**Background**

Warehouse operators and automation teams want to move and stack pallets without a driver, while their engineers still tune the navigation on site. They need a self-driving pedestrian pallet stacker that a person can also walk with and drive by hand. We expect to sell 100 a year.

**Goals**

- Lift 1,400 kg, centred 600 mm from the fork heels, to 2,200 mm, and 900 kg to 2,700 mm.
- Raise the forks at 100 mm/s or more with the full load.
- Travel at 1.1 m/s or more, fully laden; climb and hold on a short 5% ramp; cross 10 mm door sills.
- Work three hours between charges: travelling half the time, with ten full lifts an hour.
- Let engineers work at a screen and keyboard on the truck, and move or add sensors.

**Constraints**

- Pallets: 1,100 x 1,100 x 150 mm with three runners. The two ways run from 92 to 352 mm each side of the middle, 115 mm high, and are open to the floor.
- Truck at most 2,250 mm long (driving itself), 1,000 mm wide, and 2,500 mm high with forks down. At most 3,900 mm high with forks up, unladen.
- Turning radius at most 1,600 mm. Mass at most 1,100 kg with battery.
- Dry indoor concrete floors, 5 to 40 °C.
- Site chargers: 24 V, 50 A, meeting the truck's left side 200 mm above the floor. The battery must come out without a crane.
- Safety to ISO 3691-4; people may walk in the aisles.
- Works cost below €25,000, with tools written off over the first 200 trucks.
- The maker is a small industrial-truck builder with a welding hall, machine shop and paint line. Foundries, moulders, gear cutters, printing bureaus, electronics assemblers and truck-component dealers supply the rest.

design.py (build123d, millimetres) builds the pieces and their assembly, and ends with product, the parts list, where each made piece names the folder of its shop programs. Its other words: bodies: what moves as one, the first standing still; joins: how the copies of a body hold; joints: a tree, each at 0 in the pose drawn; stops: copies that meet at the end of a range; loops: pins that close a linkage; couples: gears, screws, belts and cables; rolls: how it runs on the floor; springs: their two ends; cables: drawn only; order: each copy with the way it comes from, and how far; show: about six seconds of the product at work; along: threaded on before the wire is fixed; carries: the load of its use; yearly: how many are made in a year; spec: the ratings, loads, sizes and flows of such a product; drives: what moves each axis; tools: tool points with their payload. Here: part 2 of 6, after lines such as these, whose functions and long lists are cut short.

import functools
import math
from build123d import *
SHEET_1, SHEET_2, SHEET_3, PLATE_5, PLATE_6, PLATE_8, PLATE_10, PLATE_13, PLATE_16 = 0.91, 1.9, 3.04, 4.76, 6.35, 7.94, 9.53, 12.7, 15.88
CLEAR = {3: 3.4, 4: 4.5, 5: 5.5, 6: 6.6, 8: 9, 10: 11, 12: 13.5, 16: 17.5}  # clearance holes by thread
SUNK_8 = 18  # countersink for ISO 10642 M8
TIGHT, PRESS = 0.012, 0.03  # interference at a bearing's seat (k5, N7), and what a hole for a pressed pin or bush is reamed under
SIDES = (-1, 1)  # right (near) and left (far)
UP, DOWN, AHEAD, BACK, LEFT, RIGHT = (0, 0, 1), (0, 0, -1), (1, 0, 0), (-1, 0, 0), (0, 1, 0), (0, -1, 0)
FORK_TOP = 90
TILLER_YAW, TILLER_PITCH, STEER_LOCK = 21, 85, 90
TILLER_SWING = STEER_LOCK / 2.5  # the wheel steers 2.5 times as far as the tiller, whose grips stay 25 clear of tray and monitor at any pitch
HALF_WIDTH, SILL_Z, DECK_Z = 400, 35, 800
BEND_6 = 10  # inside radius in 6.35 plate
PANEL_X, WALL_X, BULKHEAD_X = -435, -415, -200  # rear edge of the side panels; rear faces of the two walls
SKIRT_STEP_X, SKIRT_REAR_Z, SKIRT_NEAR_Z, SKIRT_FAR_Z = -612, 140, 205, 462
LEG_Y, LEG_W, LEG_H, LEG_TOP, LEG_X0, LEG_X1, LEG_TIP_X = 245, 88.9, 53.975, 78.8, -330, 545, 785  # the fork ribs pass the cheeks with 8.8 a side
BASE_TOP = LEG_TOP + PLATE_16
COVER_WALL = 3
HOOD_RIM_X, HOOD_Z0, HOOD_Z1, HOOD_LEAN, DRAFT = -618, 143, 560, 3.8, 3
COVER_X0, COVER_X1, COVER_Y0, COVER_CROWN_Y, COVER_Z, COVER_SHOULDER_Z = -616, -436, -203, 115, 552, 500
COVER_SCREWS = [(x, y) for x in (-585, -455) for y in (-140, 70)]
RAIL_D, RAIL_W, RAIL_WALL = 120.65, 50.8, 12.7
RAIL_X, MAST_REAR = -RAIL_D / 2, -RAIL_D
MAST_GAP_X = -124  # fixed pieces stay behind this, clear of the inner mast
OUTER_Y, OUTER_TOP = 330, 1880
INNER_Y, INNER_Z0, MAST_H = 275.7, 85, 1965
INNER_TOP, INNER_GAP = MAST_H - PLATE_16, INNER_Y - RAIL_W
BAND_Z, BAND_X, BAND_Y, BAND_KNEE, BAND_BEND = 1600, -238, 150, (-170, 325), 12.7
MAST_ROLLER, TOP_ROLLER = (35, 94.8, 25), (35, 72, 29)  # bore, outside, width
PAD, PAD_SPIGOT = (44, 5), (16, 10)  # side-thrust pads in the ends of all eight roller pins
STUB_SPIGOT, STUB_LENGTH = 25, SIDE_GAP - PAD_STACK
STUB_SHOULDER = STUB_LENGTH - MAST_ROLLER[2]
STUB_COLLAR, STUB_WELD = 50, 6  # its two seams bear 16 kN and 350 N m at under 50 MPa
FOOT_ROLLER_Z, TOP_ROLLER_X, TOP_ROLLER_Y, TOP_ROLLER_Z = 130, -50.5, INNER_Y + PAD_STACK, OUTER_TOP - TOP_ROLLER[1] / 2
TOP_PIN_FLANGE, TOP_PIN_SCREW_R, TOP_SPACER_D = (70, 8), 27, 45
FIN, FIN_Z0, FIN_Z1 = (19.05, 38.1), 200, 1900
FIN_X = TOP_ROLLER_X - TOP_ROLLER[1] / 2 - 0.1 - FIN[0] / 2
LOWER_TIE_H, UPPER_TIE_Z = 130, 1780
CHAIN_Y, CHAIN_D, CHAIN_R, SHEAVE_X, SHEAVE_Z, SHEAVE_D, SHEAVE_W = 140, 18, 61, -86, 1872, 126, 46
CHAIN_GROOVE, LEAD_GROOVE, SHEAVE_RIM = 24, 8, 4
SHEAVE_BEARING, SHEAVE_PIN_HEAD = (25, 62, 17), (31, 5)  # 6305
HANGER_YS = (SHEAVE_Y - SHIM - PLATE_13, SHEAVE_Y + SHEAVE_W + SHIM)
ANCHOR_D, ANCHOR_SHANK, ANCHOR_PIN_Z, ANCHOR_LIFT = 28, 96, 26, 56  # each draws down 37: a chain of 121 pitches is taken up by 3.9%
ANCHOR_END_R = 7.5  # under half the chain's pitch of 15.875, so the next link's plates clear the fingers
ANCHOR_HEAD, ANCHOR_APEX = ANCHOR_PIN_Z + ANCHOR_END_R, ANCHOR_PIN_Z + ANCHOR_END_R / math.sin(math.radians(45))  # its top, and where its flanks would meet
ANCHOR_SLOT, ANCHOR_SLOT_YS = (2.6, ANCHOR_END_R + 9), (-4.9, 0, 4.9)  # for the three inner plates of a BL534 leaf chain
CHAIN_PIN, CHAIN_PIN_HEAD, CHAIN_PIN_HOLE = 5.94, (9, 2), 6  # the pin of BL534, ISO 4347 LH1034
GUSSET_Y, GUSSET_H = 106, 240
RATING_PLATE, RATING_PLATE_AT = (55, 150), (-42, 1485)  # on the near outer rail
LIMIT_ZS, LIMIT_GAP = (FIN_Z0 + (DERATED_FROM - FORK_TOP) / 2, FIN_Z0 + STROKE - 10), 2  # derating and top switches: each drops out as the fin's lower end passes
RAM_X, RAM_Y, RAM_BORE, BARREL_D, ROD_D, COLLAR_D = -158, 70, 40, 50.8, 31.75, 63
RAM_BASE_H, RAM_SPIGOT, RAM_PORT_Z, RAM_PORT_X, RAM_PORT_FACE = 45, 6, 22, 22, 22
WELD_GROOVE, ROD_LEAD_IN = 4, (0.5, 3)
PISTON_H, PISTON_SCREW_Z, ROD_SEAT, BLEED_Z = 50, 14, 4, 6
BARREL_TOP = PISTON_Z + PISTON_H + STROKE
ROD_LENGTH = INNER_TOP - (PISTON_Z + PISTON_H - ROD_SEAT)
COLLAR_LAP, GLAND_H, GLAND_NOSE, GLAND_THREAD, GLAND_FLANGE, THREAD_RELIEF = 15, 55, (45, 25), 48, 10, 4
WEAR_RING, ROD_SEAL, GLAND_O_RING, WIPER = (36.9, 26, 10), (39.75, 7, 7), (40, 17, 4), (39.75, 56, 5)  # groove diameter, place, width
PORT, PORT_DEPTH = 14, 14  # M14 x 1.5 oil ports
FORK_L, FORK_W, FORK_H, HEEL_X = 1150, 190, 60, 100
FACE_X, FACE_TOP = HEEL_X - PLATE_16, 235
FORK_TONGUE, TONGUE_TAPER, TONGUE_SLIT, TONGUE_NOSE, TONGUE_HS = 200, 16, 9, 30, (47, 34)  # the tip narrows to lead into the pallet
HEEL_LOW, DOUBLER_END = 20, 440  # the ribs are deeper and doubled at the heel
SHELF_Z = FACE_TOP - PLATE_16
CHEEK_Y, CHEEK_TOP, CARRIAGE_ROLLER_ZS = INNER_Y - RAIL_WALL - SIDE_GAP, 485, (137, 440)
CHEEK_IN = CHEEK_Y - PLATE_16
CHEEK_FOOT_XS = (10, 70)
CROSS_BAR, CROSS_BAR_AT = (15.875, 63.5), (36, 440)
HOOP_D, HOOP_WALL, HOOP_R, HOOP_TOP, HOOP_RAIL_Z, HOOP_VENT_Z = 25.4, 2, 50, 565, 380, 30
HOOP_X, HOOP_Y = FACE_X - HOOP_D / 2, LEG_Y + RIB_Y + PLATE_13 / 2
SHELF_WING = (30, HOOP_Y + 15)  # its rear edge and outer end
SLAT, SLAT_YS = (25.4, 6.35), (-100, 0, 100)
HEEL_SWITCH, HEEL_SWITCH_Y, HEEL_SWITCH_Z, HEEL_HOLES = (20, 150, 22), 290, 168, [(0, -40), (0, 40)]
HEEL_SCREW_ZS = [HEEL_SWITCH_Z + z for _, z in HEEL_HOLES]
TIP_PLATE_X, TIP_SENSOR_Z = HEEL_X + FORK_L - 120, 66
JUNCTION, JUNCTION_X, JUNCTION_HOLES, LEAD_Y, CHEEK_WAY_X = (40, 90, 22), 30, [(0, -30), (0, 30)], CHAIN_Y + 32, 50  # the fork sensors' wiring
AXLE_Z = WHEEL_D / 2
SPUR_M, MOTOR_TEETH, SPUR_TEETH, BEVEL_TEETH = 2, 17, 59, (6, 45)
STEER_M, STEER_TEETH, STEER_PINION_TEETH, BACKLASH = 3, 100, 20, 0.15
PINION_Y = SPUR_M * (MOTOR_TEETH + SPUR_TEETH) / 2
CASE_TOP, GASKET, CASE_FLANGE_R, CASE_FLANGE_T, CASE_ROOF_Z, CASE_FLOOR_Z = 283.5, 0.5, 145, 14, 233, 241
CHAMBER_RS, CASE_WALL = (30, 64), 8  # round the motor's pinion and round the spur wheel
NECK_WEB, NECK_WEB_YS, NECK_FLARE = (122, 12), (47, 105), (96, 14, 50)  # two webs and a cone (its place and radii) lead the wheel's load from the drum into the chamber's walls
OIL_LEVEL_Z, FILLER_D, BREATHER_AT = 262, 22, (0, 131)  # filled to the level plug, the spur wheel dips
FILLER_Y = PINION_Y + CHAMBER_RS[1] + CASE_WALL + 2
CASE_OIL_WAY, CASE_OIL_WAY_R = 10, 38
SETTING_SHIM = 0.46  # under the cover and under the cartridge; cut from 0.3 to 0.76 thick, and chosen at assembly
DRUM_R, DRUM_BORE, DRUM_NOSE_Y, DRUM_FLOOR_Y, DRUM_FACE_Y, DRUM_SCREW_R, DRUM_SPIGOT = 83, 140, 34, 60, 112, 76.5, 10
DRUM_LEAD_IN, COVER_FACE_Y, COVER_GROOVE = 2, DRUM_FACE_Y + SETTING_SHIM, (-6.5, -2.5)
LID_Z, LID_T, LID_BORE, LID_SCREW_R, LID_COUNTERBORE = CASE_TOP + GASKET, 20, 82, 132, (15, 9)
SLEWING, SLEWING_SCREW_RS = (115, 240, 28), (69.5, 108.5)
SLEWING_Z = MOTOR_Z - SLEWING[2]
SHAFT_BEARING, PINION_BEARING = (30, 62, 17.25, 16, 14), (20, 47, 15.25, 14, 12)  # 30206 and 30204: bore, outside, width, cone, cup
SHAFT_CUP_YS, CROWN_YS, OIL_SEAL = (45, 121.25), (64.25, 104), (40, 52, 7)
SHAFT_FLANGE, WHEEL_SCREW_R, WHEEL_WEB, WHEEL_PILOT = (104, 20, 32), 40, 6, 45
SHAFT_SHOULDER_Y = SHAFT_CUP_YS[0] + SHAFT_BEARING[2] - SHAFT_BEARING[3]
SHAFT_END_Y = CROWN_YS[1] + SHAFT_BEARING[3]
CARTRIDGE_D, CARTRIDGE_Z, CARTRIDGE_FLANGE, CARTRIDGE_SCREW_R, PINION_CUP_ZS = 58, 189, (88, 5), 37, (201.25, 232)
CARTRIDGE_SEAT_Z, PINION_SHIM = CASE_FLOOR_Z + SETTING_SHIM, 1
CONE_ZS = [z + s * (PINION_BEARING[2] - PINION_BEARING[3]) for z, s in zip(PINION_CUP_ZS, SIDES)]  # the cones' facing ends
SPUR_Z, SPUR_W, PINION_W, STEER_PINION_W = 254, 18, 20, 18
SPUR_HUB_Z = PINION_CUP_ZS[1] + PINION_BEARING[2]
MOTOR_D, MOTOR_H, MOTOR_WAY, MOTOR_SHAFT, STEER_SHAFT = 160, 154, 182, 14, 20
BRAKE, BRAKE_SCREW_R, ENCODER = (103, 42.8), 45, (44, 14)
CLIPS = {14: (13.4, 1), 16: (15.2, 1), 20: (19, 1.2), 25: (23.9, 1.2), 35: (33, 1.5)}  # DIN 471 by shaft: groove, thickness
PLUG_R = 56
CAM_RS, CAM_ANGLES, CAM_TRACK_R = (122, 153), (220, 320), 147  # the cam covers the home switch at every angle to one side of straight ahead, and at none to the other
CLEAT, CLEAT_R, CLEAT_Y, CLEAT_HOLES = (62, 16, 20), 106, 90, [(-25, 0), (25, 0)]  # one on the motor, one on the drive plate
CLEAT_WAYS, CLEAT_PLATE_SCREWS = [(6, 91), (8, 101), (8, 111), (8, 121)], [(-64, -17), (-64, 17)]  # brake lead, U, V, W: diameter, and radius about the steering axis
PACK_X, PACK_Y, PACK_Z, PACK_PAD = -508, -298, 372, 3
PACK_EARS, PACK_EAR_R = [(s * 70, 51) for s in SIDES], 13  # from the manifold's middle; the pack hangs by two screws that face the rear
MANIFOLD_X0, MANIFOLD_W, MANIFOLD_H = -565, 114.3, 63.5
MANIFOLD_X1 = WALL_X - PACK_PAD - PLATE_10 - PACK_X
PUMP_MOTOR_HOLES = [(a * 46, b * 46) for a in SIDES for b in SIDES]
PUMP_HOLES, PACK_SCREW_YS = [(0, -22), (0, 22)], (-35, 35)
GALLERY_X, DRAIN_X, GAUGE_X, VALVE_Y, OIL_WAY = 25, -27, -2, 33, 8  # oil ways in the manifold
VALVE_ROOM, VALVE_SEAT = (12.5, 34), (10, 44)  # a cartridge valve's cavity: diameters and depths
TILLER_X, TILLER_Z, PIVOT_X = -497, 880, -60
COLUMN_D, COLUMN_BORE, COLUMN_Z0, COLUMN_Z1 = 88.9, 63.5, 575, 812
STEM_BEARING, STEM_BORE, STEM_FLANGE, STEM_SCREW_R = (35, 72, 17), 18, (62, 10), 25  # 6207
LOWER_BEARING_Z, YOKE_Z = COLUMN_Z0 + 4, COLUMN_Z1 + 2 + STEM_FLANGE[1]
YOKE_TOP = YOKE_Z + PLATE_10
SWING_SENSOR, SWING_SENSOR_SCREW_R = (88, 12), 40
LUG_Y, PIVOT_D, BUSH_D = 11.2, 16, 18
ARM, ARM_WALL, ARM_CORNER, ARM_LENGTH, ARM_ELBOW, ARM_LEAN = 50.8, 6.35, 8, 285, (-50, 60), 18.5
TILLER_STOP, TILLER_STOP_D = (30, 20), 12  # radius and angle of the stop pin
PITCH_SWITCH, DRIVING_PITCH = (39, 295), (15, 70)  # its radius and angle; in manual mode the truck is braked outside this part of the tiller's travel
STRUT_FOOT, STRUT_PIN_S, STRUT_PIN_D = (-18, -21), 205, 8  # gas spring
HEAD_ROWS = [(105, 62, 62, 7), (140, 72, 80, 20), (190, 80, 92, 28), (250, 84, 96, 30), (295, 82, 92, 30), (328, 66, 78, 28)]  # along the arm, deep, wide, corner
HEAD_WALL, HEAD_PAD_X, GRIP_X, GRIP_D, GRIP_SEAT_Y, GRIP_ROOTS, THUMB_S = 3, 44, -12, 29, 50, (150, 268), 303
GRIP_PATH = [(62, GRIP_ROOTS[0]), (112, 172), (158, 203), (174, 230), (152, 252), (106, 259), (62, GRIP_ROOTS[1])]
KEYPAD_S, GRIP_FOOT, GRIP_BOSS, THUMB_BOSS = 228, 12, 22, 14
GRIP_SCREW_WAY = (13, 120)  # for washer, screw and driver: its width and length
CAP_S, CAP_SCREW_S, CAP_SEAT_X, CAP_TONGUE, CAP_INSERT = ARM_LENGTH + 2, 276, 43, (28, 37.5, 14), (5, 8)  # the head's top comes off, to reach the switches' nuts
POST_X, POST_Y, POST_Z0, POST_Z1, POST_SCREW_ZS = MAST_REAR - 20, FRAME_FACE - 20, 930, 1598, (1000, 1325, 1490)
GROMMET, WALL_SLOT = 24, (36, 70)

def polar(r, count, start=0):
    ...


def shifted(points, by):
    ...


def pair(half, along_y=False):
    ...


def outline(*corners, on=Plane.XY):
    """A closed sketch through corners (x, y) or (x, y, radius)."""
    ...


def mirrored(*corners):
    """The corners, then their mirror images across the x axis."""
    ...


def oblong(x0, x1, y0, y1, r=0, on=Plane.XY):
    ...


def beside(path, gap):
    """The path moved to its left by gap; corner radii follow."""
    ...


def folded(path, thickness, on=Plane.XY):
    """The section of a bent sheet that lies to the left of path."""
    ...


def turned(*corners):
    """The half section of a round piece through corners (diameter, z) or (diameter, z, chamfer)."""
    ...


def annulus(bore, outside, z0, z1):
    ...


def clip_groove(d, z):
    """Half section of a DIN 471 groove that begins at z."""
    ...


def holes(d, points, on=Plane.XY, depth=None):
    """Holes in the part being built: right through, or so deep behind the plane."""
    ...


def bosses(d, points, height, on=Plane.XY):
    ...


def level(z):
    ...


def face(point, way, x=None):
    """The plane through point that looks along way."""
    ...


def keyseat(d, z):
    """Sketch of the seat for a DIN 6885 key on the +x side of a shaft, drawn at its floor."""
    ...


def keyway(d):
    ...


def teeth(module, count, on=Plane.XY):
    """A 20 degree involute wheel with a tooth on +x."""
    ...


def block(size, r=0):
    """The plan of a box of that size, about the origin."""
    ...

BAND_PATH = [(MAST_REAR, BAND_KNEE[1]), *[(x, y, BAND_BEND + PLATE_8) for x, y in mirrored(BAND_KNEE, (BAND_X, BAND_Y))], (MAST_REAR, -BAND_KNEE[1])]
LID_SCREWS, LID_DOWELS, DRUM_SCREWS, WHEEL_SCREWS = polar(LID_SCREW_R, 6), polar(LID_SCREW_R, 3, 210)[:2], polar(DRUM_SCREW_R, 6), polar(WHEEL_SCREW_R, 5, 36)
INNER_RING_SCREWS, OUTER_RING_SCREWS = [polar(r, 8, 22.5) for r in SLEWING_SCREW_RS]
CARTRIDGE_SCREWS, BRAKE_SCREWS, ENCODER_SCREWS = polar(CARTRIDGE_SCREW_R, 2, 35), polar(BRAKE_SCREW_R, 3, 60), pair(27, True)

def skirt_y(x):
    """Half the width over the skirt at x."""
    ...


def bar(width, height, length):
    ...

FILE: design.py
def cover_body(wall):
    """The top cover's outside, or with wall its inside, run on past its trimmed edges."""
    low, slope = SKIRT_FAR_Z - 15, math.tan(math.radians(DRAFT))
    sections = []
    for k in range(9):
        x = COVER_X0 - 20 + k * (COVER_X1 - COVER_X0 + 40) / 8
        far = skirt_y(x)
        path = [(far + 15 * slope, low), (far - 2, COVER_SHOULDER_Z, 25), (COVER_CROWN_Y, COVER_Z, 400), (COVER_Y0 + 5, COVER_Z, 30), (COVER_Y0 - 15 * slope, low)]
        moved = beside(path, wall)
        sections.append(outline((moved[0][0], low), *moved[1:-1], (moved[-1][0], low), on=Plane.YZ.offset(x)))
    with BuildPart() as body:
        loft(sections)
    return body.part


def make_top_cover():
    """The tiller's leads are unplugged to take it off."""
    with BuildPart() as cover:
        add(cover_body(0))
        add(cover_body(COVER_WALL), mode=Mode.SUBTRACT)
        extrude(oblong(COVER_X0, COVER_X1, -2 * HALF_WIDTH, 2 * HALF_WIDTH, on=level(SKIRT_FAR_Z + 2)), COVER_Z, mode=Mode.INTERSECT)
        holes(CLEAR[6], COVER_SCREWS)
        holes(20, [(TILLER_X, 0)])
    return cover.part


# ================================================================ mast
TOP_PIN_SCREWS = polar(TOP_PIN_SCREW_R, 4, 45)


def channel():
    """Section of a mast rail: its back on the x axis, its flanges toward +y."""
    half = RAIL_D / 2
    return outline((-half, 0), (half, 0), (half, RAIL_W), (half - RAIL_WALL, RAIL_W), (half - RAIL_WALL, RAIL_WALL), (RAIL_WALL - half, RAIL_WALL), (RAIL_WALL - half, RAIL_W), (-half, RAIL_W))


def outer_rail(side):
    top_pin = (side * (RAIL_X - TOP_ROLLER_X), TOP_ROLLER_Z - LEG_TOP)
    with BuildPart() as rail:
        extrude(channel(), OUTER_TOP - LEG_TOP)
        holes(TOP_ROLLER[0], [top_pin], Plane.XZ)
        holes(8, shifted(TOP_PIN_SCREWS, top_pin), Plane.XZ)
        holes(8, [(0, z - LEG_TOP) for z in POST_SCREW_ZS], face((side * RAIL_D / 2, OUTER_Y - POST_Y, 0), (side, 0, 0), (0, side, 0)), RAIL_WALL)
        if side > 0:
            holes(12, [(RAIL_X - FIN_X, z - LEG_TOP) for z in LIMIT_ZS], Plane.XZ)
    return rail.part


def make_near_outer_rail():
    return outer_rail(-1)


def make_far_outer_rail():
    return outer_rail(1)


def make_rating_plate():
    with BuildPart() as plate:
        extrude(block(RATING_PLATE, 4), SHEET_1)
    return plate.part


def make_tie_band():
    with BuildPart() as band:
        extrude(folded(BAND_PATH, PLATE_8), OUTER_TOP - BAND_Z)
    return band.part


def make_anchor_shelf():
    with BuildPart() as shelf:
        extrude(outline(*beside(BAND_PATH, PLATE_8)), PLATE_16)
        extrude(oblong(BAND_X, MAST_GAP_X, -INNER_Y, INNER_Y), PLATE_16, mode=Mode.INTERSECT)
        holes(BARREL_D + 3, [(RAM_X, s * RAM_Y) for s in SIDES])
        holes(CLEAR[16], [(SHEAVE_X - CHAIN_R, s * CHAIN_Y) for s in SIDES])
        holes(16, [(RAM_X, 0)])  # for the draw wire
        holes(12, [(SHEAVE_X - CHAIN_R, LEAD_Y)])  # for the gland of the forks' lead
    return shelf.part


def make_shelf_gusset():
    """It carries the chain's pull from the anchor shelf into the tie band."""
    rear, front = BAND_X + PLATE_8, MAST_GAP_X - 6
    with BuildPart() as gusset:
        extrude(outline((rear, 0), (front, 0), (front, 25), (rear + 15, GUSSET_H), (rear, GUSSET_H)), PLATE_8)
    return gusset.part


def make_inner_rail():
    with BuildPart() as rail:
        extrude(channel(), INNER_TOP - INNER_Z0)
        holes(STUB_SPIGOT, [(0, FOOT_ROLLER_Z - INNER_Z0)], Plane.XZ)
    return rail.part


def make_rail_fin():
    return bar(*FIN, FIN_Z1 - FIN_Z0)


def make_lower_tie():
    with BuildPart() as tie:
        extrude(oblong(-INNER_GAP, INNER_GAP, 0, LOWER_TIE_H), PLATE_13)
    return tie.part


def make_upper_tie():
    with BuildPart() as tie:
        extrude(oblong(-HANGER_YS[0], HANGER_YS[0], UPPER_TIE_Z, INNER_TOP), PLATE_13)
    return tie.part


def make_top_plate():
    with BuildPart() as plate:
        extrude(outline(*mirrored((12, 292, 15), (MAST_REAR - 5, 292, 40), (BAND_X + 2, BAND_Y + 10, 120))), PLATE_16)
        with Locations(*[(RAM_X, s * RAM_Y, PLATE_16) for s in SIDES]):
            CounterSinkHole(CLEAR[12] / 2, 13.45, counter_sink_angle=90)
        holes(5, [(RAM_X, 0)])
    return plate.part


def make_sheave_hanger():
    """Drawn about the sheave's axis."""
    top = INNER_TOP - SHEAVE_Z
    with BuildPart() as hanger:
        extrude(outline((-55, top), (-38, -34, 25), (38, -34, 25), (55, top)), PLATE_13)
        holes(SHEAVE_BEARING[0], [(0, 0)])
    return hanger.part


def make_roller_stub():
    """A 6 fillet runs all round its collar; the spigot's bevel is filled from behind and dressed flush."""
    seat = MAST_ROLLER[0] - 0.02
    with BuildPart() as stub:
        revolve(turned((0, -12), (STUB_SPIGOT - 0.1, -12, STUB_WELD), (STUB_SPIGOT - 0.1, 0), (STUB_COLLAR, 0), (STUB_COLLAR, STUB_SHOULDER), (seat, STUB_SHOULDER), (seat, STUB_LENGTH, 1), (0, STUB_LENGTH)), Axis.Z)
        holes(PAD_SPIGOT[0], [(0, 0)], level(STUB_LENGTH), PAD_SPIGOT[1])
    return stub.part


def headed_pin(d, head, grip):
    """A pin with its head under z = 0 and a circlip groove behind the grip."""
    with BuildPart() as pin:
        revolve(turned((0, -head[1]), (head[0], -head[1], 1), (head[0], 0), (d - 0.02, 0), (d - 0.02, grip + 5, 1), (0, grip + 5)), Axis.Z)
        revolve(clip_groove(d, grip), Axis.Z, mode=Mode.SUBTRACT)
    return pin.part


def make_top_roller_pin():
    """It goes in from outside, through the rail's web; drawn from its inner end."""
    d, (flange, thick), length = TOP_ROLLER[0] - 0.04, TOP_PIN_FLANGE, OUTER_Y - TOP_ROLLER_Y
    with BuildPart() as pin:
        revolve(turned((0, 0), (d, 0, 1), (d, length), (flange, length), (flange, length + thick, 1), (0, length + thick)), Axis.Z)
        holes(PAD_SPIGOT[0], [(0, 0)], face((0, 0, 0), DOWN), PAD_SPIGOT[1])
        holes(CLEAR[8], TOP_PIN_SCREWS)
    return pin.part


def make_top_roller_spacer():
    bore, length = TOP_ROLLER[0] + 0.2, OUTER_Y - RAIL_WALL - TOP_ROLLER_Y - TOP_ROLLER[2]
    with BuildPart() as spacer:
        revolve(turned((bore, 0, 0.5), (TOP_SPACER_D, 0, 0.5), (TOP_SPACER_D, length, 0.5), (bore, length, 0.5)), Axis.Z)
    return spacer.part


def make_wear_pad():
    """It takes the side thrust on the greased web, and keeps the roller on its pin; the shim under it sets the play."""
    (d, thick), spigot, length = PAD, PAD_SPIGOT[0] + 0.08, PAD_SPIGOT[1]
    with BuildPart() as pad:
        revolve(turned((0, -length), (spigot, -length, 1), (spigot, 0), (d, 0), (d, thick, 1.5), (0, thick)), Axis.Z)
    return pad.part


def make_sheave():
    seat, width = SHEAVE_BEARING[1] - TIGHT, SHEAVE_BEARING[2]
    lead = 2 * SHEAVE_RIM + CHAIN_GROOVE
    with BuildPart() as sheave:
        revolve(turned((seat, 0, 0.5), (SHEAVE_D, 0, 1), (SHEAVE_D, SHEAVE_W, 1), (seat, SHEAVE_W, 0.5), (seat, SHEAVE_W - width), (seat - 8, SHEAVE_W - width), (seat - 8, width), (seat, width)), Axis.Z)
        revolve(annulus(2 * CHAIN_R - CHAIN_D, SHEAVE_D + 2, SHEAVE_RIM, SHEAVE_RIM + CHAIN_GROOVE), Axis.Z, mode=Mode.SUBTRACT)
        revolve(annulus(2 * CHAIN_R - 6, SHEAVE_D + 2, lead, lead + LEAD_GROOVE), Axis.Z, mode=Mode.SUBTRACT)
    return sheave.part


def make_sheave_pin():
    return headed_pin(SHEAVE_BEARING[0], SHEAVE_PIN_HEAD, HANGER_YS[1] + PLATE_13 - HANGER_YS[0])


def anchor_blank():
    with BuildPart() as blank:
        revolve(turned((0, -ANCHOR_SHANK), (16, -ANCHOR_SHANK, 1.5), (16, 0), (ANCHOR_D, 0, 1), (ANCHOR_D, ANCHOR_APEX, 1), (0, ANCHOR_APEX)), Axis.Z)
    return blank.part


def make_chain_anchor():
    (width, depth), foot = ANCHOR_SLOT, ANCHOR_APEX - ANCHOR_D
    flanks = outline((-ANCHOR_D, -ANCHOR_SHANK), (ANCHOR_D, -ANCHOR_SHANK), (ANCHOR_D, foot), (0, ANCHOR_APEX, ANCHOR_END_R), (-ANCHOR_D, foot), on=Plane.XZ)
    with BuildPart() as anchor:
        add(anchor_blank())
        extrude(flanks, ANCHOR_D, both=True, mode=Mode.INTERSECT)
        for y in ANCHOR_SLOT_YS:
            extrude(oblong(-ANCHOR_D, ANCHOR_D, y - width / 2, y + width / 2, on=level(ANCHOR_HEAD)), -depth, mode=Mode.SUBTRACT)
        holes(CHAIN_PIN_HOLE, [(0, ANCHOR_PIN_Z)], Plane.XZ)
    return anchor.part


# ================================================================ lift cylinders
def make_cylinder_base():
    """The seam to the barrel lies in a groove and is dressed flush, to pass the anchor shelf."""
    top = RAM_BASE_H + RAM_SPIGOT
    with BuildPart() as base:
        revolve(turned((0, -14), (24.6, -14, 1), (24.6, 0), (BARREL_D - 0.8, 0), (BARREL_D - 0.8, RAM_BASE_H, WELD_GROOVE), (RAM_BORE - 0.2, RAM_BASE_H), (RAM_BORE - 0.2, top, 1), (0, top)), Axis.Z)
        holes(10, [(0, 0)], face((0, 0, -14), DOWN), 16)
        holes(OIL_WAY, [(0, 0)], level(top), top - RAM_PORT_Z + 6)
        port = face((RAM_PORT_X, 0, RAM_PORT_Z), AHEAD)
        holes(RAM_PORT_FACE, [(0, 0)], port.offset(5), 5)  # a flat for the valve's sealing ring
        holes(PORT, [(0, 0)], port, PORT_DEPTH)
        holes(OIL_WAY, [(0, 0)], port, RAM_PORT_X + OIL_WAY)
    return base.part


def make_cylinder_barrel():
    with BuildPart() as barrel:
        revolve(annulus(RAM_BORE, BARREL_D, 0, BARREL_TOP - BASE_TOP - RAM_BASE_H), Axis.Z)
    return barrel.part


def make_cylinder_collar():
    nose, length = GLAND_NOSE
    with BuildPart() as collar:
        revolve(turned((BARREL_D + 0.3, -COLLAR_LAP, 0.5), (COLLAR_D, -COLLAR_LAP, 1), (COLLAR_D, GLAND_H, 1), (GLAND_THREAD, GLAND_H, 0.5), (GLAND_THREAD, length), (nose, length, 0.7), (nose, 0), (BARREL_D + 0.3, 0)), Axis.Z)
        revolve(annulus(nose + 1, GLAND_THREAD + 0.6, length, length + THREAD_RELIEF), Axis.Z, mode=Mode.SUBTRACT)
        holes(8, [(0, 0)], face((-COLLAR_D / 2, 0, BLEED_Z), BACK), COLLAR_D / 2)  # to bleed the air
    return collar.part


def make_cylinder_gland():
    (nose, length), top, bore = GLAND_NOSE, GLAND_H + GLAND_FLANGE, ROD_D + 0.1
    with BuildPart() as gland:
        revolve(turned((bore, 0, 0.5), (nose - 0.08, 0, 1), (nose - 0.08, length + 8), (GLAND_THREAD, length + 8, 1), (GLAND_THREAD, GLAND_H), (COLLAR_D, GLAND_H), (COLLAR_D, top, 1), (bore, top, 0.5)), Axis.Z)
        revolve(annulus(GLAND_O_RING[0], nose + 2, GLAND_O_RING[1], sum(GLAND_O_RING[1:])), Axis.Z, mode=Mode.SUBTRACT)
        revolve(annulus(GLAND_THREAD - 2.4, GLAND_THREAD + 2, GLAND_H - THREAD_RELIEF, GLAND_H), Axis.Z, mode=Mode.SUBTRACT)
        for groove, z, width in (ROD_SEAL, WIPER):
            revolve(annulus(ROD_D - 2, groove, z, z + width), Axis.Z, mode=Mode.SUBTRACT)
        holes(5, pair(26), level(top), 5)  # for a pin spanner
    return gland.part


def make_piston():
    """It guides and stops the rod; the oil passes it through the gap in its wear ring."""
    d, seat, (groove, z, width) = RAM_BORE - 1, PISTON_H - ROD_SEAT, WEAR_RING
    with BuildPart() as piston:
        revolve(turned((20, 0), (d, 0, 1), (d, PISTON_H, 0.5), (ROD_D + 0.1, PISTON_H), (ROD_D + 0.1, seat), (CLEAR[12], seat), (CLEAR[12], PISTON_SCREW_Z), (20, PISTON_SCREW_Z)), Axis.Z)
        revolve(annulus(groove, RAM_BORE + 2, z, z + width), Axis.Z, mode=Mode.SUBTRACT)
        holes(5, [(0, PISTON_SCREW_Z / 2)], Plane.XZ)  # lets the oil out when it stands on the base
    return piston.part


def make_piston_rod():
    """Its upper end tapers to less than the lips of seal and wiper, and leads them on."""
    with BuildPart() as rod:
        revolve(turned((0, 0), (ROD_D, 0), (ROD_D, ROD_LENGTH - ROD_LEAD_IN[1]), (ROD_D - 2 * ROD_LEAD_IN[0], ROD_LENGTH), (0, ROD_LENGTH)), Axis.Z)
        for end in (face((0, 0, 0), DOWN), level(ROD_LENGTH)):
            holes(12, [(0, 0)], end, 28)
    return rod.part


# ================================================================ carriage
def make_fork():
    """Drawn from the heel, with its top at z = 0. The slits between the straight and the slanted flanges are welded shut and dressed."""
    half, bend, end = FORK_W / 2, BEND_6 + PLATE_6, FORK_L - FORK_TONGUE
    taper, length = math.radians(TONGUE_TAPER), FORK_TONGUE - TONGUE_SLIT - TONGUE_NOSE
    slant = Plane((end + TONGUE_SLIT, half, 0), (-math.sin(taper), -math.cos(taper), 0), (-math.cos(taper), math.sin(taper), 0))  # across the slanted flange; its x runs inward
    root = slant.from_local_coords((bend + 2, 0))
    with BuildPart() as flange:
        extrude(folded([(bend + 2, 0), (0, 0, bend), (0, -FORK_H)], PLATE_6, slant), length, dir=-slant.z_dir)
        extrude(outline((0, -TONGUE_HS[0]), (length, -TONGUE_HS[1]), (length, -FORK_H), (0, -FORK_H), on=Plane(slant.origin, -slant.z_dir, slant.x_dir)), bend, both=True, mode=Mode.SUBTRACT)
    with BuildPart() as fork:
        extrude(folded([(half, -FORK_H), (half, 0, bend), (-half, 0, bend), (-half, -FORK_H)], PLATE_6, Plane.YZ.offset(-PLATE_16)), end + PLATE_16)
        extrude(outline((end - 250, -FORK_H), (end, -FORK_H), (end, -TONGUE_HS[0]), on=Plane.XZ), FORK_W, both=True, mode=Mode.SUBTRACT)
        extrude(outline(*mirrored((end, root.Y), (root.X, root.Y), (FORK_L, root.Y - (FORK_L - root.X) * math.tan(taper), 18))), -PLATE_6)
        add([flange.part, flange.part.mirror(Plane.XZ)])
    return fork.part


def fork_rib(thickness, *blade):
    """The heel stands behind the face plate; blade: the lower edge, out along the fork."""
    under = FORK_TOP - PLATE_6
    with BuildPart() as rib:
        extrude(outline((8, HEEL_LOW, 25), *blade, (blade[-1][0], under), (FACE_X, under), (FACE_X, SHELF_Z), (30, SHELF_Z), (8, SHELF_Z - 70)), thickness)
    return rib.part


def make_fork_rib():
    return fork_rib(PLATE_13, (DOUBLER_END, HEEL_LOW), (520, FORK_TOP - FORK_H), (1000, FORK_TOP - PLATE_6 - 18))


def make_heel_doubler():
    return fork_rib(PLATE_10, (200, HEEL_LOW), (DOUBLER_END, FORK_TOP - PLATE_6 - 18))


def make_tip_plate():
    with BuildPart() as plate:
        extrude(outline((-50, FORK_TOP - PLATE_6 - TIP_SENSOR_Z), (-38, -16, 8), (38, -16, 8), (50, FORK_TOP - PLATE_6 - TIP_SENSOR_Z)), PLATE_6)
        holes(12, [(0, 0)])
    return plate.part


def make_face_plate():
    half = LEG_Y + FORK_W / 2
    with BuildPart() as plate:
        extrude(outline((-half, FORK_TOP), (half, FORK_TOP), (half, FACE_TOP, 15), (-half, FACE_TOP, 15)), PLATE_16)
        holes(CLEAR[6], [(s * HEEL_SWITCH_Y, z) for s in SIDES for z in HEEL_SCREW_ZS])
        holes(16, [(s * HEEL_SWITCH_Y, HEEL_SWITCH_Z) for s in SIDES])
    return plate.part


def make_carriage_cheek():
    """Its foot lands on the leg, and keeps the lowered fork off the load rollers however the chains wear."""
    x0, x1 = CHEEK_FOOT_XS
    foot = [(x0 - 10, FORK_TOP), (x0, LEG_TOP), (x1, LEG_TOP), (x1 + 5, FORK_TOP)]
    with BuildPart() as cheek:
        extrude(outline((-100, FORK_TOP, 20), *foot, (FACE_X, FORK_TOP), (FACE_X, FACE_TOP), (50, FACE_TOP + 50), (50, CHEEK_TOP, 20), (-100, CHEEK_TOP, 20)), PLATE_16)
        holes(STUB_SPIGOT, [(RAIL_X, z) for z in CARRIAGE_ROLLER_ZS])
        holes(GROMMET, [(CHEEK_WAY_X, HEEL_SWITCH_Z)])
    return cheek.part


def make_chain_shelf():
    with BuildPart() as shelf:
        extrude(oblong(-55, FACE_X, -CHEEK_IN, CHEEK_IN), PLATE_16)
        holes(CLEAR[16], [(SHEAVE_X + CHAIN_R, s * CHAIN_Y) for s in SIDES])
        holes(12, [(SHEAVE_X + CHAIN_R, LEAD_Y)])
        holes(5, shifted(JUNCTION_HOLES, (JUNCTION_X, 0)))
    return shelf.part


def make_shelf_wing():
    """It carries the outer fork rib's pull to the cheek."""
    with BuildPart() as wing:
        extrude(oblong(SHELF_WING[0], FACE_X, 0, SHELF_WING[1] - CHEEK_Y), PLATE_16)
    return wing.part


def make_cross_bar():
    return bar(*CROSS_BAR, 2 * CHEEK_IN)


def make_backrest_hoop():
    top = HOOP_TOP - FACE_TOP
    with BuildPart() as hoop:
        with BuildLine(Plane.YZ):
            FilletPolyline((-HOOP_Y, 0), (-HOOP_Y, top), (HOOP_Y, top), (HOOP_Y, 0), radius=HOOP_R)
        with BuildSketch(Plane((0, -HOOP_Y, 0))):
            Circle(HOOP_D / 2)
            Circle(HOOP_D / 2 - HOOP_WALL, mode=Mode.SUBTRACT)
        sweep()
        holes(4, [(0, 0)], face((0, HOOP_D / 2 - HOOP_Y, HOOP_VENT_Z), LEFT), HOOP_D / 2)  # a vent for welding
    return hoop.part


def make_backrest_rail():
    return bar(*SLAT, 2 * HOOP_Y + 16)


def make_backrest_slat():
    return bar(*SLAT, HOOP_TOP - HOOP_D / 2 - FACE_TOP)


# ================================================================ drive unit; the case is drawn on the steering axis, over the floor
WHEEL_PLANE = face((0, 0, AXLE_Z), LEFT)  # its z is the truck's y
FILLER_PLANE = face((0, FILLER_Y, OIL_LEVEL_Z), LEFT)


def chamber(wall, z):
    """Plan of the spur gears' chamber."""
    (small, large), lean = [r + wall for r in CHAMBER_RS], math.asin((CHAMBER_RS[1] - CHAMBER_RS[0]) / PINION_Y)
    x, y = math.cos(lean), -math.sin(lean)
    with BuildSketch(level(z)) as sketch:
        Circle(small)
        with Locations((0, PINION_Y)):
            Circle(large)
        Polygon((small * x, small * y), (large * x, PINION_Y + large * y), (-large * x, PINION_Y + large * y), (-small * x, small * y), align=None)
    return sketch.sketch


def under_draft(z):
    """What lies under a face at z that has draft from the parting at x = 0."""
    reach = 2 * CASE_FLANGE_R
    rise = reach * math.tan(math.radians(1.2))
    return outline((0, z), (-reach, z + rise), (-reach, z - 30), (reach, z - 30), (reach, z + rise), on=Plane.XZ)


def neck_web(y):
    half, thick = NECK_WEB[0] / 2, NECK_WEB[1] / 2
    thin = thick - half * math.tan(math.radians(1.2))
    with BuildPart() as web:
        extrude(outline(*shifted(mirrored((-half, thin), (0, thick), (half, thin)), (0, y)), on=level(AXLE_Z)), CASE_FLOOR_Z - AXLE_Z)
        extrude(outline((0, AXLE_Z + 10), (half, AXLE_Z + 50), (half - 2, CASE_FLOOR_Z), (2 - half, CASE_FLOOR_Z), (-half, AXLE_Z + 50), on=Plane.XZ), -DRUM_FACE_Y, mode=Mode.INTERSECT)
    return web.part


def case_body():
    """The gear case's outside, solid."""
    with BuildPart() as body:
        bosses(2 * CASE_FLANGE_R, [(0, 0)], CASE_FLANGE_T, level(CASE_TOP - CASE_FLANGE_T))
        extrude(under_draft(CASE_TOP - CASE_FLANGE_T), 200, both=True, mode=Mode.SUBTRACT)
        extrude(chamber(CASE_WALL, CASE_ROOF_Z), CASE_TOP - CASE_ROOF_Z)
        extrude(under_draft(CASE_ROOF_Z), 200, both=True, mode=Mode.SUBTRACT)
        with BuildSketch(level(AXLE_Z + 45)):
            with Locations((0, PINION_Y)):
                Ellipse(52, 35)
        extrude(amount=CASE_FLOOR_Z - AXLE_Z - 45)
        for y in NECK_WEB_YS:
            add(neck_web(y))
        with Locations((0, NECK_FLARE[0], CASE_FLOOR_Z)):
            Cone(*NECK_FLARE[1:], CASE_FLOOR_Z - AXLE_Z - DRUM_R - 4, align=(Align.CENTER, Align.CENTER, Align.MAX))
        revolve(FILLER_PLANE.location * turned((0, -CASE_WALL), (FILLER_D, -CASE_WALL), (FILLER_D, 0), (0, 0)), Axis(FILLER_PLANE.origin, LEFT))
        revolve(WHEEL_PLANE.location * turned((0, DRUM_NOSE_Y - 7), (72, DRUM_NOSE_Y + 2), (86, 47), (2 * DRUM_R, 52, 4), (2 * DRUM_R, DRUM_FACE_Y), (0, DRUM_FACE_Y)), Axis((0, 0, AXLE_Z), LEFT))
    return body.part


def make_gear_case():
    """One oil bath: two ways beside the cartridge join the spur chamber to the drum, so all four bearings stand in oil."""
    cup, seat = SHAFT_CUP_YS[0], SHAFT_BEARING[1] - PRESS
    mouth = DRUM_BORE + 2 * DRUM_LEAD_IN * math.tan(math.radians(30))
    with BuildPart() as case:
        add(case_body())
        extrude(chamber(0, CASE_FLOOR_Z), CASE_TOP, mode=Mode.SUBTRACT)
        holes(CARTRIDGE_D, [(0, PINION_Y)], level(CASE_FLOOR_Z), CASE_FLOOR_Z - AXLE_Z - 50)
        revolve(WHEEL_PLANE.location * turned((0, 0), (OIL_SEAL[1], 0), (OIL_SEAL[1], cup), (seat, cup), (seat, DRUM_FLOOR_Y), (DRUM_BORE, DRUM_FLOOR_Y), (DRUM_BORE, DRUM_FACE_Y - DRUM_LEAD_IN), (mouth, DRUM_FACE_Y), (0, DRUM_FACE_Y)), Axis((0, 0, AXLE_Z), LEFT), mode=Mode.SUBTRACT)
        holes(CASE_OIL_WAY, shifted(pair(CASE_OIL_WAY_R), (0, PINION_Y)), level(CASE_FLOOR_Z), CASE_FLOOR_Z - AXLE_Z - 50)
        holes(10, [(0, 0)], FILLER_PLANE, CASE_WALL + 3)
        holes(8, LID_SCREWS, level(CASE_TOP), CASE_FLANGE_T)
        holes(8 - TIGHT, LID_DOWELS, level(CASE_TOP), CASE_FLANGE_T)
        holes(6, shifted(CARTRIDGE_SCREWS, (0, PINION_Y)), level(CASE_FLOOR_Z), 13)
        holes(6, DRUM_SCREWS, WHEEL_PLANE.offset(DRUM_FACE_Y), 13)
    return case.part


def make_case_gasket():
    with BuildPart() as gasket:
        bosses(2 * CASE_FLANGE_R, [(0, 0)], GASKET)
        extrude(chamber(0, 0), GASKET, mode=Mode.SUBTRACT)
        holes(CLEAR[8], LID_SCREWS + LID_DOWELS)
    return gasket.part

def make_case_cover():
    cup, seat, spigot = SHAFT_CUP_YS[1] - COVER_FACE_Y, SHAFT_BEARING[1] - PRESS, DRUM_BORE - 0.08
    with BuildPart() as cover:
        revolve(turned((seat, -DRUM_SPIGOT, 0.5), (spigot, -DRUM_SPIGOT, 1), (spigot, 0), (2 * DRUM_R, 0), (2 * DRUM_R, 10, 1), (80, 10), (80, 27, 3), (0, 27), (0, 21), (50, 21), (50, cup), (seat, cup)), Axis.Z)
        revolve(annulus(DRUM_BORE - 4.8, DRUM_BORE + 2, *COVER_GROOVE), Axis.Z, mode=Mode.SUBTRACT)  # O-ring
        holes(CLEAR[6], DRUM_SCREWS)
        holes(10, [(0, PLUG_R)])  # drain
    return cover.part


def make_cover_shim():
    """It sets the wheel bearings' preload, after the crown shim has set the backlash."""
    with BuildPart() as shim:
        revolve(annulus(DRUM_BORE + 1, 2 * DRUM_R, 0, SETTING_SHIM), Axis.Z)
        holes(CLEAR[6], DRUM_SCREWS)
    return shim.part


def make_wheel_shaft():
    (flange, y0, y1), d = SHAFT_FLANGE, SHAFT_BEARING[0]
    with BuildPart() as shaft:
        revolve(turned((0, WHEEL_WEB + 2), (WHEEL_PILOT - 0.1, WHEEL_WEB + 2, 1), (WHEEL_PILOT - 0.1, y0), (flange, y0, 1), (flange, y1, 1), (OIL_SEAL[0], y1), (OIL_SEAL[0], SHAFT_SHOULDER_Y, 1), (d + TIGHT, SHAFT_SHOULDER_Y), (d + TIGHT, SHAFT_END_Y - 0.5, 1), (0, SHAFT_END_Y - 0.5)), Axis.Z)
        extrude(keyseat(d, sum(CROWN_YS) / 2), 10, mode=Mode.SUBTRACT)
        holes(10, WHEEL_SCREWS)
        holes(10, [(0, 0)], level(SHAFT_END_Y - 0.5), 18)
    return shaft.part


def make_end_washer():
    with BuildPart() as washer:
        revolve(annulus(CLEAR[10], 38, 0, PLATE_5), Axis.Z)
    return washer.part


def make_pinion_cartridge():
    """Two of its flange's holes stand over the case's oil ways."""
    seat, (flange, thick), (low, high) = PINION_BEARING[1] - PRESS, CARTRIDGE_FLANGE, [z - CARTRIDGE_SEAT_Z for z in PINION_CUP_ZS]
    foot, d = CARTRIDGE_Z - CARTRIDGE_SEAT_Z, CARTRIDGE_D - 0.04
    with BuildPart() as cartridge:
        revolve(turned((seat, foot, 0.5), (d, foot, 1), (d, 0), (flange, 0), (flange, thick, 0.5), (seat, thick, 0.5), (seat, high), (seat - 6, high), (seat - 6, low), (seat, low)), Axis.Z)
        holes(CLEAR[6], CARTRIDGE_SCREWS + pair(CARTRIDGE_SCREW_R))
    return cartridge.part


def make_cartridge_shim():
    """It sets the bevel pinion's height in the mesh."""
    with BuildPart() as shim:
        revolve(annulus(CARTRIDGE_D + 1, CARTRIDGE_FLANGE[0], 0, SETTING_SHIM), Axis.Z)
        holes(CLEAR[6], CARTRIDGE_SCREWS + pair(CARTRIDGE_SCREW_R))
    return shim.part


def make_pinion_spacer():
    """The nut draws both cones tight on it and its shim, which sets their preload."""
    bore, length = PINION_BEARING[0] + 0.2, CONE_ZS[1] - CONE_ZS[0] - PINION_SHIM
    with BuildPart() as spacer:
        revolve(turned((bore, 0, 0.5), (26, 0, 0.3), (26, length, 0.3), (bore, length, 0.5)), Axis.Z)
    return spacer.part


def make_spur_wheel():
    with BuildPart() as wheel:
        extrude(teeth(SPUR_M, SPUR_TEETH), SPUR_W)
        bosses(30, [(0, 0)], SPUR_Z - SPUR_HUB_Z, face((0, 0, 0), DOWN))
        holes(PINION_BEARING[0], [(0, 0)])
        extrude(keyway(PINION_BEARING[0]), SPUR_W, both=True, mode=Mode.SUBTRACT)
    return wheel.part


def pinion(module, count, width, bore):
    with BuildPart() as wheel:
        extrude(teeth(module, count), width)
        holes(bore, [(0, 0)])
        extrude(keyway(bore), width, mode=Mode.SUBTRACT)
    return wheel.part


def make_motor_pinion():
    return pinion(SPUR_M, MOTOR_TEETH, PINION_W, MOTOR_SHAFT)


def make_steering_pinion():
    return pinion(STEER_M, STEER_PINION_TEETH, STEER_PINION_W, STEER_SHAFT)


def make_steering_gear():
    """It is also the gear case's lid."""
    land = SLEWING_Z - LID_Z
    with BuildPart() as gear:
        extrude(teeth(STEER_M, STEER_TEETH), LID_T)
        revolve(turned((0, LID_T), (170, LID_T), (170, land), (SLEWING[0] - 0.05, land), (SLEWING[0] - 0.05, land + 4, 1), (0, land + 4)), Axis.Z)
        holes(LID_BORE, [(0, 0)])
        holes(CLEAR[8], LID_SCREWS + INNER_RING_SCREWS)
        holes(LID_COUNTERBORE[0], INNER_RING_SCREWS, face((0, 0, 0), DOWN), LID_COUNTERBORE[1])
        holes(8 + PRESS, LID_DOWELS)
        holes(10, [BREATHER_AT])
    return gear.part


def make_steering_cam():
    """Its first edge marks straight ahead; two of the lid's screws hold it."""
    (inner, outer), (start, end) = CAM_RS, CAM_ANGLES
    with BuildPart() as cam:
        revolve(annulus(2 * inner, 2 * outer, 0, PLATE_13).rotate(Axis.Z, start), Axis.Z, end - start)
        holes(CLEAR[8], LID_SCREWS[-2:])
    return cam.part


def make_cleat_plate():
    """It holds a cleat out from the motor's top, so that no pull reaches the terminals."""
    root, tip = -BRAKE[0] / 2 - 2.5, -CLEAT_R - CLEAT[0] / 2
    with BuildPart() as plate:
        extrude(outline(*mirrored((root, 27, 5), (root - 20, 27, 5), (tip, 10, 4))), PLATE_6)
        holes(CLEAR[5], CLEAT_PLATE_SCREWS)
        holes(5, shifted(CLEAT_HOLES, (-CLEAT_R, 0)))
    return plate.part


# ================================================================ power pack; the manifold is drawn on the pump's axis
def manifold_face(way, a):
    """A plane on one of the manifold's upright faces, at half its height."""
    point = {BACK: (MANIFOLD_X0 - PACK_X, a), AHEAD: (MANIFOLD_X1, a), RIGHT: (a, -MANIFOLD_W / 2), LEFT: (a, MANIFOLD_W / 2)}[way]
    return face((*point, MANIFOLD_H / 2), way)


VALVE_FACES = [manifold_face(RIGHT, GALLERY_X), *[manifold_face(BACK, side * VALVE_Y) for side in SIDES]]  # check, relief and lowering valve


def make_manifold():
    under = face((0, 0, 0), DOWN)
    with BuildPart() as manifold:
        extrude(oblong(MANIFOLD_X0 - PACK_X, MANIFOLD_X1, -MANIFOLD_W / 2, MANIFOLD_W / 2), MANIFOLD_H)
        holes(22, [(0, 0)])
        holes(OIL_WAY, [(0, 0)], manifold_face(RIGHT, GALLERY_X), MANIFOLD_W)  # past the check valve to the outlet
        holes(PORT, [(0, 0)], manifold_face(LEFT, GALLERY_X), PORT_DEPTH)
        holes(10, [(0, 0)], manifold_face(LEFT, GAUGE_X), 11)  # the pressure sensor weighs the load
        holes(5, [(0, 0)], manifold_face(LEFT, GAUGE_X), MANIFOLD_W / 2 - VALVE_Y)
        for side in SIDES:  # relief valve before the check valve, lowering valve behind it
            holes(OIL_WAY, [(0, 0)], manifold_face(BACK, side * VALVE_Y), PACK_X + GALLERY_X - MANIFOLD_X0)
        for cavity in VALVE_FACES:  # each valve's nose seals in its seat, between the side way and the way ahead
            holes(PORT, [(0, 0)], cavity, PORT_DEPTH)
            for d, depth in (VALVE_ROOM, VALVE_SEAT):  # a drill's point leads into the next size
                revolve(cavity.location * turned((0, 0), (d, 0), (d, -depth), (0, -depth - 0.3 * d)), Axis(cavity.origin, cavity.z_dir), mode=Mode.SUBTRACT)
        holes(6, [(GALLERY_X, VALVE_Y), (DRAIN_X, VALVE_Y), (DRAIN_X, -VALVE_Y)], under, MANIFOLD_H / 2)  # from the pump, and back to the tank
        holes(8, PUMP_HOLES, under, 16)
        holes(6, PUMP_MOTOR_HOLES, level(MANIFOLD_H), 13)
        for y in PACK_SCREW_YS:
            holes(8, [(0, 0)], manifold_face(AHEAD, y), 20)
    return manifold.part


def pack_outline():
    (x, y), r = PACK_EARS[1], PACK_EAR_R
    half = [(MANIFOLD_W / 2, -MANIFOLD_H / 2, 5), (MANIFOLD_W / 2, y - 3 * r, 10), (x + r, y - r, 10), (x + r, y + r, 10)]
    return outline(*half, *[(-a, b, c) for a, b, c in half[::-1]])


def make_pack_bracket():
    with BuildPart() as bracket:
        extrude(pack_outline(), PLATE_10)
        holes(CLEAR[8], PACK_EARS)
        with Locations(*under(Pos(), [(y, 0) for y in PACK_SCREW_YS])):
            CounterSinkHole(CLEAR[8] / 2, SUNK_8 / 2, counter_sink_angle=90)
    return bracket.part


def make_pack_pad():
    with BuildPart() as pad:
        extrude(pack_outline(), PACK_PAD)
        holes(CLEAR[8], PACK_EARS)
    return pad.part


# ================================================================ tiller
ARM_PLANE = Plane((ARM_ELBOW[0], 0, ARM_ELBOW[1])).rotated((0, -ARM_LEAN, 0))  # seen from the pivot; its z runs up the arm
STOP_PIN_AT, PITCH_SWITCH_AT = [polar(radius, 1, angle)[0] for radius, angle in (TILLER_STOP, PITCH_SWITCH)]


def on_arm(x, s):
    point = ARM_PLANE.from_local_coords((x, 0, s))
    return point.X, point.Z


def make_tiller_column():
    seat, width = STEM_BEARING[1] - TIGHT, STEM_BEARING[2]
    top, low = COLUMN_Z1 - COLUMN_Z0, LOWER_BEARING_Z - COLUMN_Z0 + width
    with BuildPart() as column:
        revolve(turned((seat, 0, 0.5), (COLUMN_D, 0), (COLUMN_D, top), (seat, top, 0.5), (seat, top - width), (COLUMN_BORE, top - width), (COLUMN_BORE, low), (seat, low)), Axis.Z)
        holes(4, pair(SWING_SENSOR_SCREW_R), face((0, 0, 0), DOWN), 10)
    return column.part


def make_column_web():
    """Its horn is the stop for the tiller's swing."""
    x = TILLER_X + COLUMN_D / 2
    with BuildPart() as web:
        extrude(outline((WALL_X, 600), (WALL_X, DECK_Z - PLATE_6 - 8), (WALL_X - 4, DECK_Z), (WALL_X - 14, YOKE_TOP, 5), (x + 3, YOKE_TOP), (x + 3, 757), (x, 750), (x, 640)), PLATE_13)
    return web.part


def make_tiller_stem():
    """Drawn from its flange's top."""
    d, (flange, thick) = STEM_BEARING[0], STEM_FLANGE
    shoulder, foot = COLUMN_Z1 - YOKE_Z, COLUMN_Z0 - SWING_SENSOR[1] - YOKE_Z
    with BuildPart() as stem:
        revolve(turned((STEM_BORE, foot, 0.5), (d, foot, 1), (d, shoulder), (43, shoulder), (43, -thick), (flange, -thick), (flange, 0, 0.5), (24.8, 0), (24.8, 6, 0.5), (STEM_BORE, 6, 0.5)), Axis.Z)
        revolve(clip_groove(d, LOWER_BEARING_Z - YOKE_Z - CLIPS[d][1] - 0.1), Axis.Z, mode=Mode.SUBTRACT)
        holes(6, pair(STEM_SCREW_R), depth=thick)
    return stem.part


def make_yoke_disc():
    swing = math.radians(TILLER_SWING)
    apex = -PLATE_13 / 2 / math.sin(swing)
    with BuildPart() as disc:
        with BuildSketch():
            Circle(62)
            add(outline(*mirrored((apex, 0), (apex + 100, 100 * math.tan(swing)))), mode=Mode.SUBTRACT)  # the two steps meet the column web
            Circle(COLUMN_D / 2)
        extrude(amount=PLATE_10)
        holes(25, [(0, 0)])
        holes(CLEAR[6], pair(STEM_SCREW_R))
    return disc.part


def make_yoke_lug():
    """Drawn about the pivot."""
    low = YOKE_TOP - TILLER_Z
    with BuildPart() as lug:
        extrude(outline((8, low), (35 - PIVOT_X, low), (35 - PIVOT_X, 14, 15), (20, 28, 20), (-18, 22, 16), (-35, -32, 10)), PLATE_13)
        holes(BUSH_D - PRESS, [(0, 0)])
        holes(TILLER_STOP_D - PRESS, [STOP_PIN_AT])
        holes(STRUT_PIN_D - PRESS, [STRUT_FOOT])
        holes(8, [PITCH_SWITCH_AT])
    return lug.part


def make_tiller_knuckle():
    """Drawn about the pivot. The ends of its notch meet the stop pin; its lobe covers the pitch switch."""
    radius, angle = TILLER_STOP
    slack = math.degrees(0.3 / radius)
    with BuildPart() as knuckle:
        with BuildSketch():
            Circle(radius + 3)
            add(outline((-22, -22), (22, 22), (*on_arm(20, 8), 40), (*on_arm(20, 62), 12), (*on_arm(-20, 62), 12), (*on_arm(-20, -6), 30)))
            with BuildLine():
                rim = CenterArc((0, 0), PITCH_SWITCH[0] + 5, PITCH_SWITCH[1] - DRIVING_PITCH[1], DRIVING_PITCH[1] - DRIVING_PITCH[0])
                Polyline(rim @ 1, (0, 0), rim @ 0)
            make_face()
            SlotArc(CenterArc((0, 0), radius, angle - TILLER_PITCH + slack, TILLER_PITCH - 2 * slack), TILLER_STOP_D + 0.6, mode=Mode.SUBTRACT)
        extrude(amount=PLATE_6)
        holes(PIVOT_D, [(0, 0)])
    return knuckle.part


def make_tiller_pin():
    return headed_pin(PIVOT_D, (22, 4), ARM + 2 * PLATE_6)


def make_tiller_arm():
    with BuildPart() as arm:
        with BuildSketch():
            RectangleRounded(ARM, ARM, ARM_CORNER)
            RectangleRounded(ARM - 2 * ARM_WALL, ARM - 2 * ARM_WALL, ARM_CORNER - ARM_WALL, mode=Mode.SUBTRACT)
        extrude(amount=ARM_LENGTH)
        holes(STRUT_PIN_D - PRESS, [(0, STRUT_PIN_S)], Plane.XZ)
        holes(6, [(GRIP_X, s) for s in GRIP_ROOTS], Plane.XZ)
    return arm.part


def head_body(wall):
    with BuildPart() as body:
        for k, (s, deep, wide, corner) in enumerate(HEAD_ROWS):
            with BuildSketch(level(s + {0: wall, len(HEAD_ROWS) - 1: -wall}.get(k, 0))):
                RectangleRounded(deep - 2 * wall, wide - 2 * wall, corner - wall)
        loft()
    return body.part


def make_tiller_head():
    way = ARM + 0.6
    with BuildPart() as head:
        add(head_body(0))
        add(head_body(HEAD_WALL), mode=Mode.SUBTRACT)
        split(bisect_by=level(CAP_S), keep=Keep.BOTTOM)
        for side in SIDES:
            bosses(GRIP_D + 3, [(GRIP_X, -side * s) for s in GRIP_ROOTS], GRIP_SEAT_Y - ARM / 2, face((0, side * ARM / 2, 0), (0, side, 0)))
            bosses(12, [(0, 0)], CAP_SEAT_X - CAP_TONGUE[1] - 0.2, face((side * CAP_SEAT_X, 0, CAP_SCREW_S), (-side, 0, 0)))
        extrude(oblong(-23, 23, KEYPAD_S - 36, KEYPAD_S + 36, 8, Plane.YZ.offset(HEAD_PAD_X)), -6)
        extrude(oblong(-way / 2, way / 2, -way / 2, way / 2, 5), CAP_S, mode=Mode.SUBTRACT)
        holes(CLEAR[6], [(GRIP_X, s) for s in GRIP_ROOTS], Plane.XZ)
        holes(CLEAR[4], [(0, CAP_SCREW_S)], Plane.YZ)
        holes(10, [(0, KEYPAD_S)], Plane.YZ.offset(HEAD_PAD_X), 12)
    return head.part


def make_head_cap():
    """It takes the throttles and the reversing pad on the bench; two tongues locate it in the head."""
    (inner, outer, wide), low = CAP_TONGUE, CAP_SCREW_S - 7
    with BuildPart() as cap:
        add(head_body(0))
        add(head_body(HEAD_WALL), mode=Mode.SUBTRACT)
        split(bisect_by=level(CAP_S))
        for side in SIDES:
            bosses(28, [(0, -side * THUMB_S)], THUMB_BOSS, face((0, side * (GRIP_SEAT_Y - THUMB_BOSS), 0), (0, side, 0)))
            tongue = [(inner, low), (outer - 1, low), (outer, low + 1), (outer, CAP_S), (outer + 2, CAP_S), (outer + 2, CAP_S + 10), (inner, CAP_S + 4)]
            extrude(outline(*[(side * x, s) for x, s in tongue], on=Plane.XZ), wide / 2, both=True)
        holes(CAP_INSERT[0], [(0, CAP_SCREW_S)], Plane.YZ)
        holes(16.5, [(0, THUMB_S)], Plane.XZ)
        holes(30.5, [(0, 0)], level(HEAD_ROWS[-1][0]), 2 * HEAD_WALL)
    return cap.part


def make_tiller_grip():
    """A loop in the XY plane: x out from the head's middle, y along the arm."""
    seat, (way, reach) = Plane.YZ.offset(GRIP_SEAT_Y), GRIP_SCREW_WAY
    with BuildPart() as grip:
        with BuildLine() as path:
            Spline(*GRIP_PATH)
        with BuildSketch(Plane(path.line @ 0, z_dir=path.line % 0)):
            Circle(GRIP_D / 2 - 1)
        sweep()
        bosses(GRIP_D + 3, [(s, 0) for s in GRIP_ROOTS], GRIP_BOSS, seat)
        holes(CLEAR[6], [(s, 0) for s in GRIP_ROOTS], seat.offset(GRIP_FOOT), GRIP_FOOT)
        holes(way, [(s, 0) for s in GRIP_ROOTS], seat.offset(GRIP_FOOT + reach), reach)
        with BuildSketch(seat.offset(GRIP_BOSS)):  # past the bosses the screws' ways are open grooves, with no thin lips
            with Locations(*[(s + side * GRIP_D / 2, 0) for s, side in zip(GRIP_ROOTS, SIDES)]):
                Rectangle(GRIP_D, way)
        extrude(amount=reach, mode=Mode.SUBTRACT)
    return grip.part
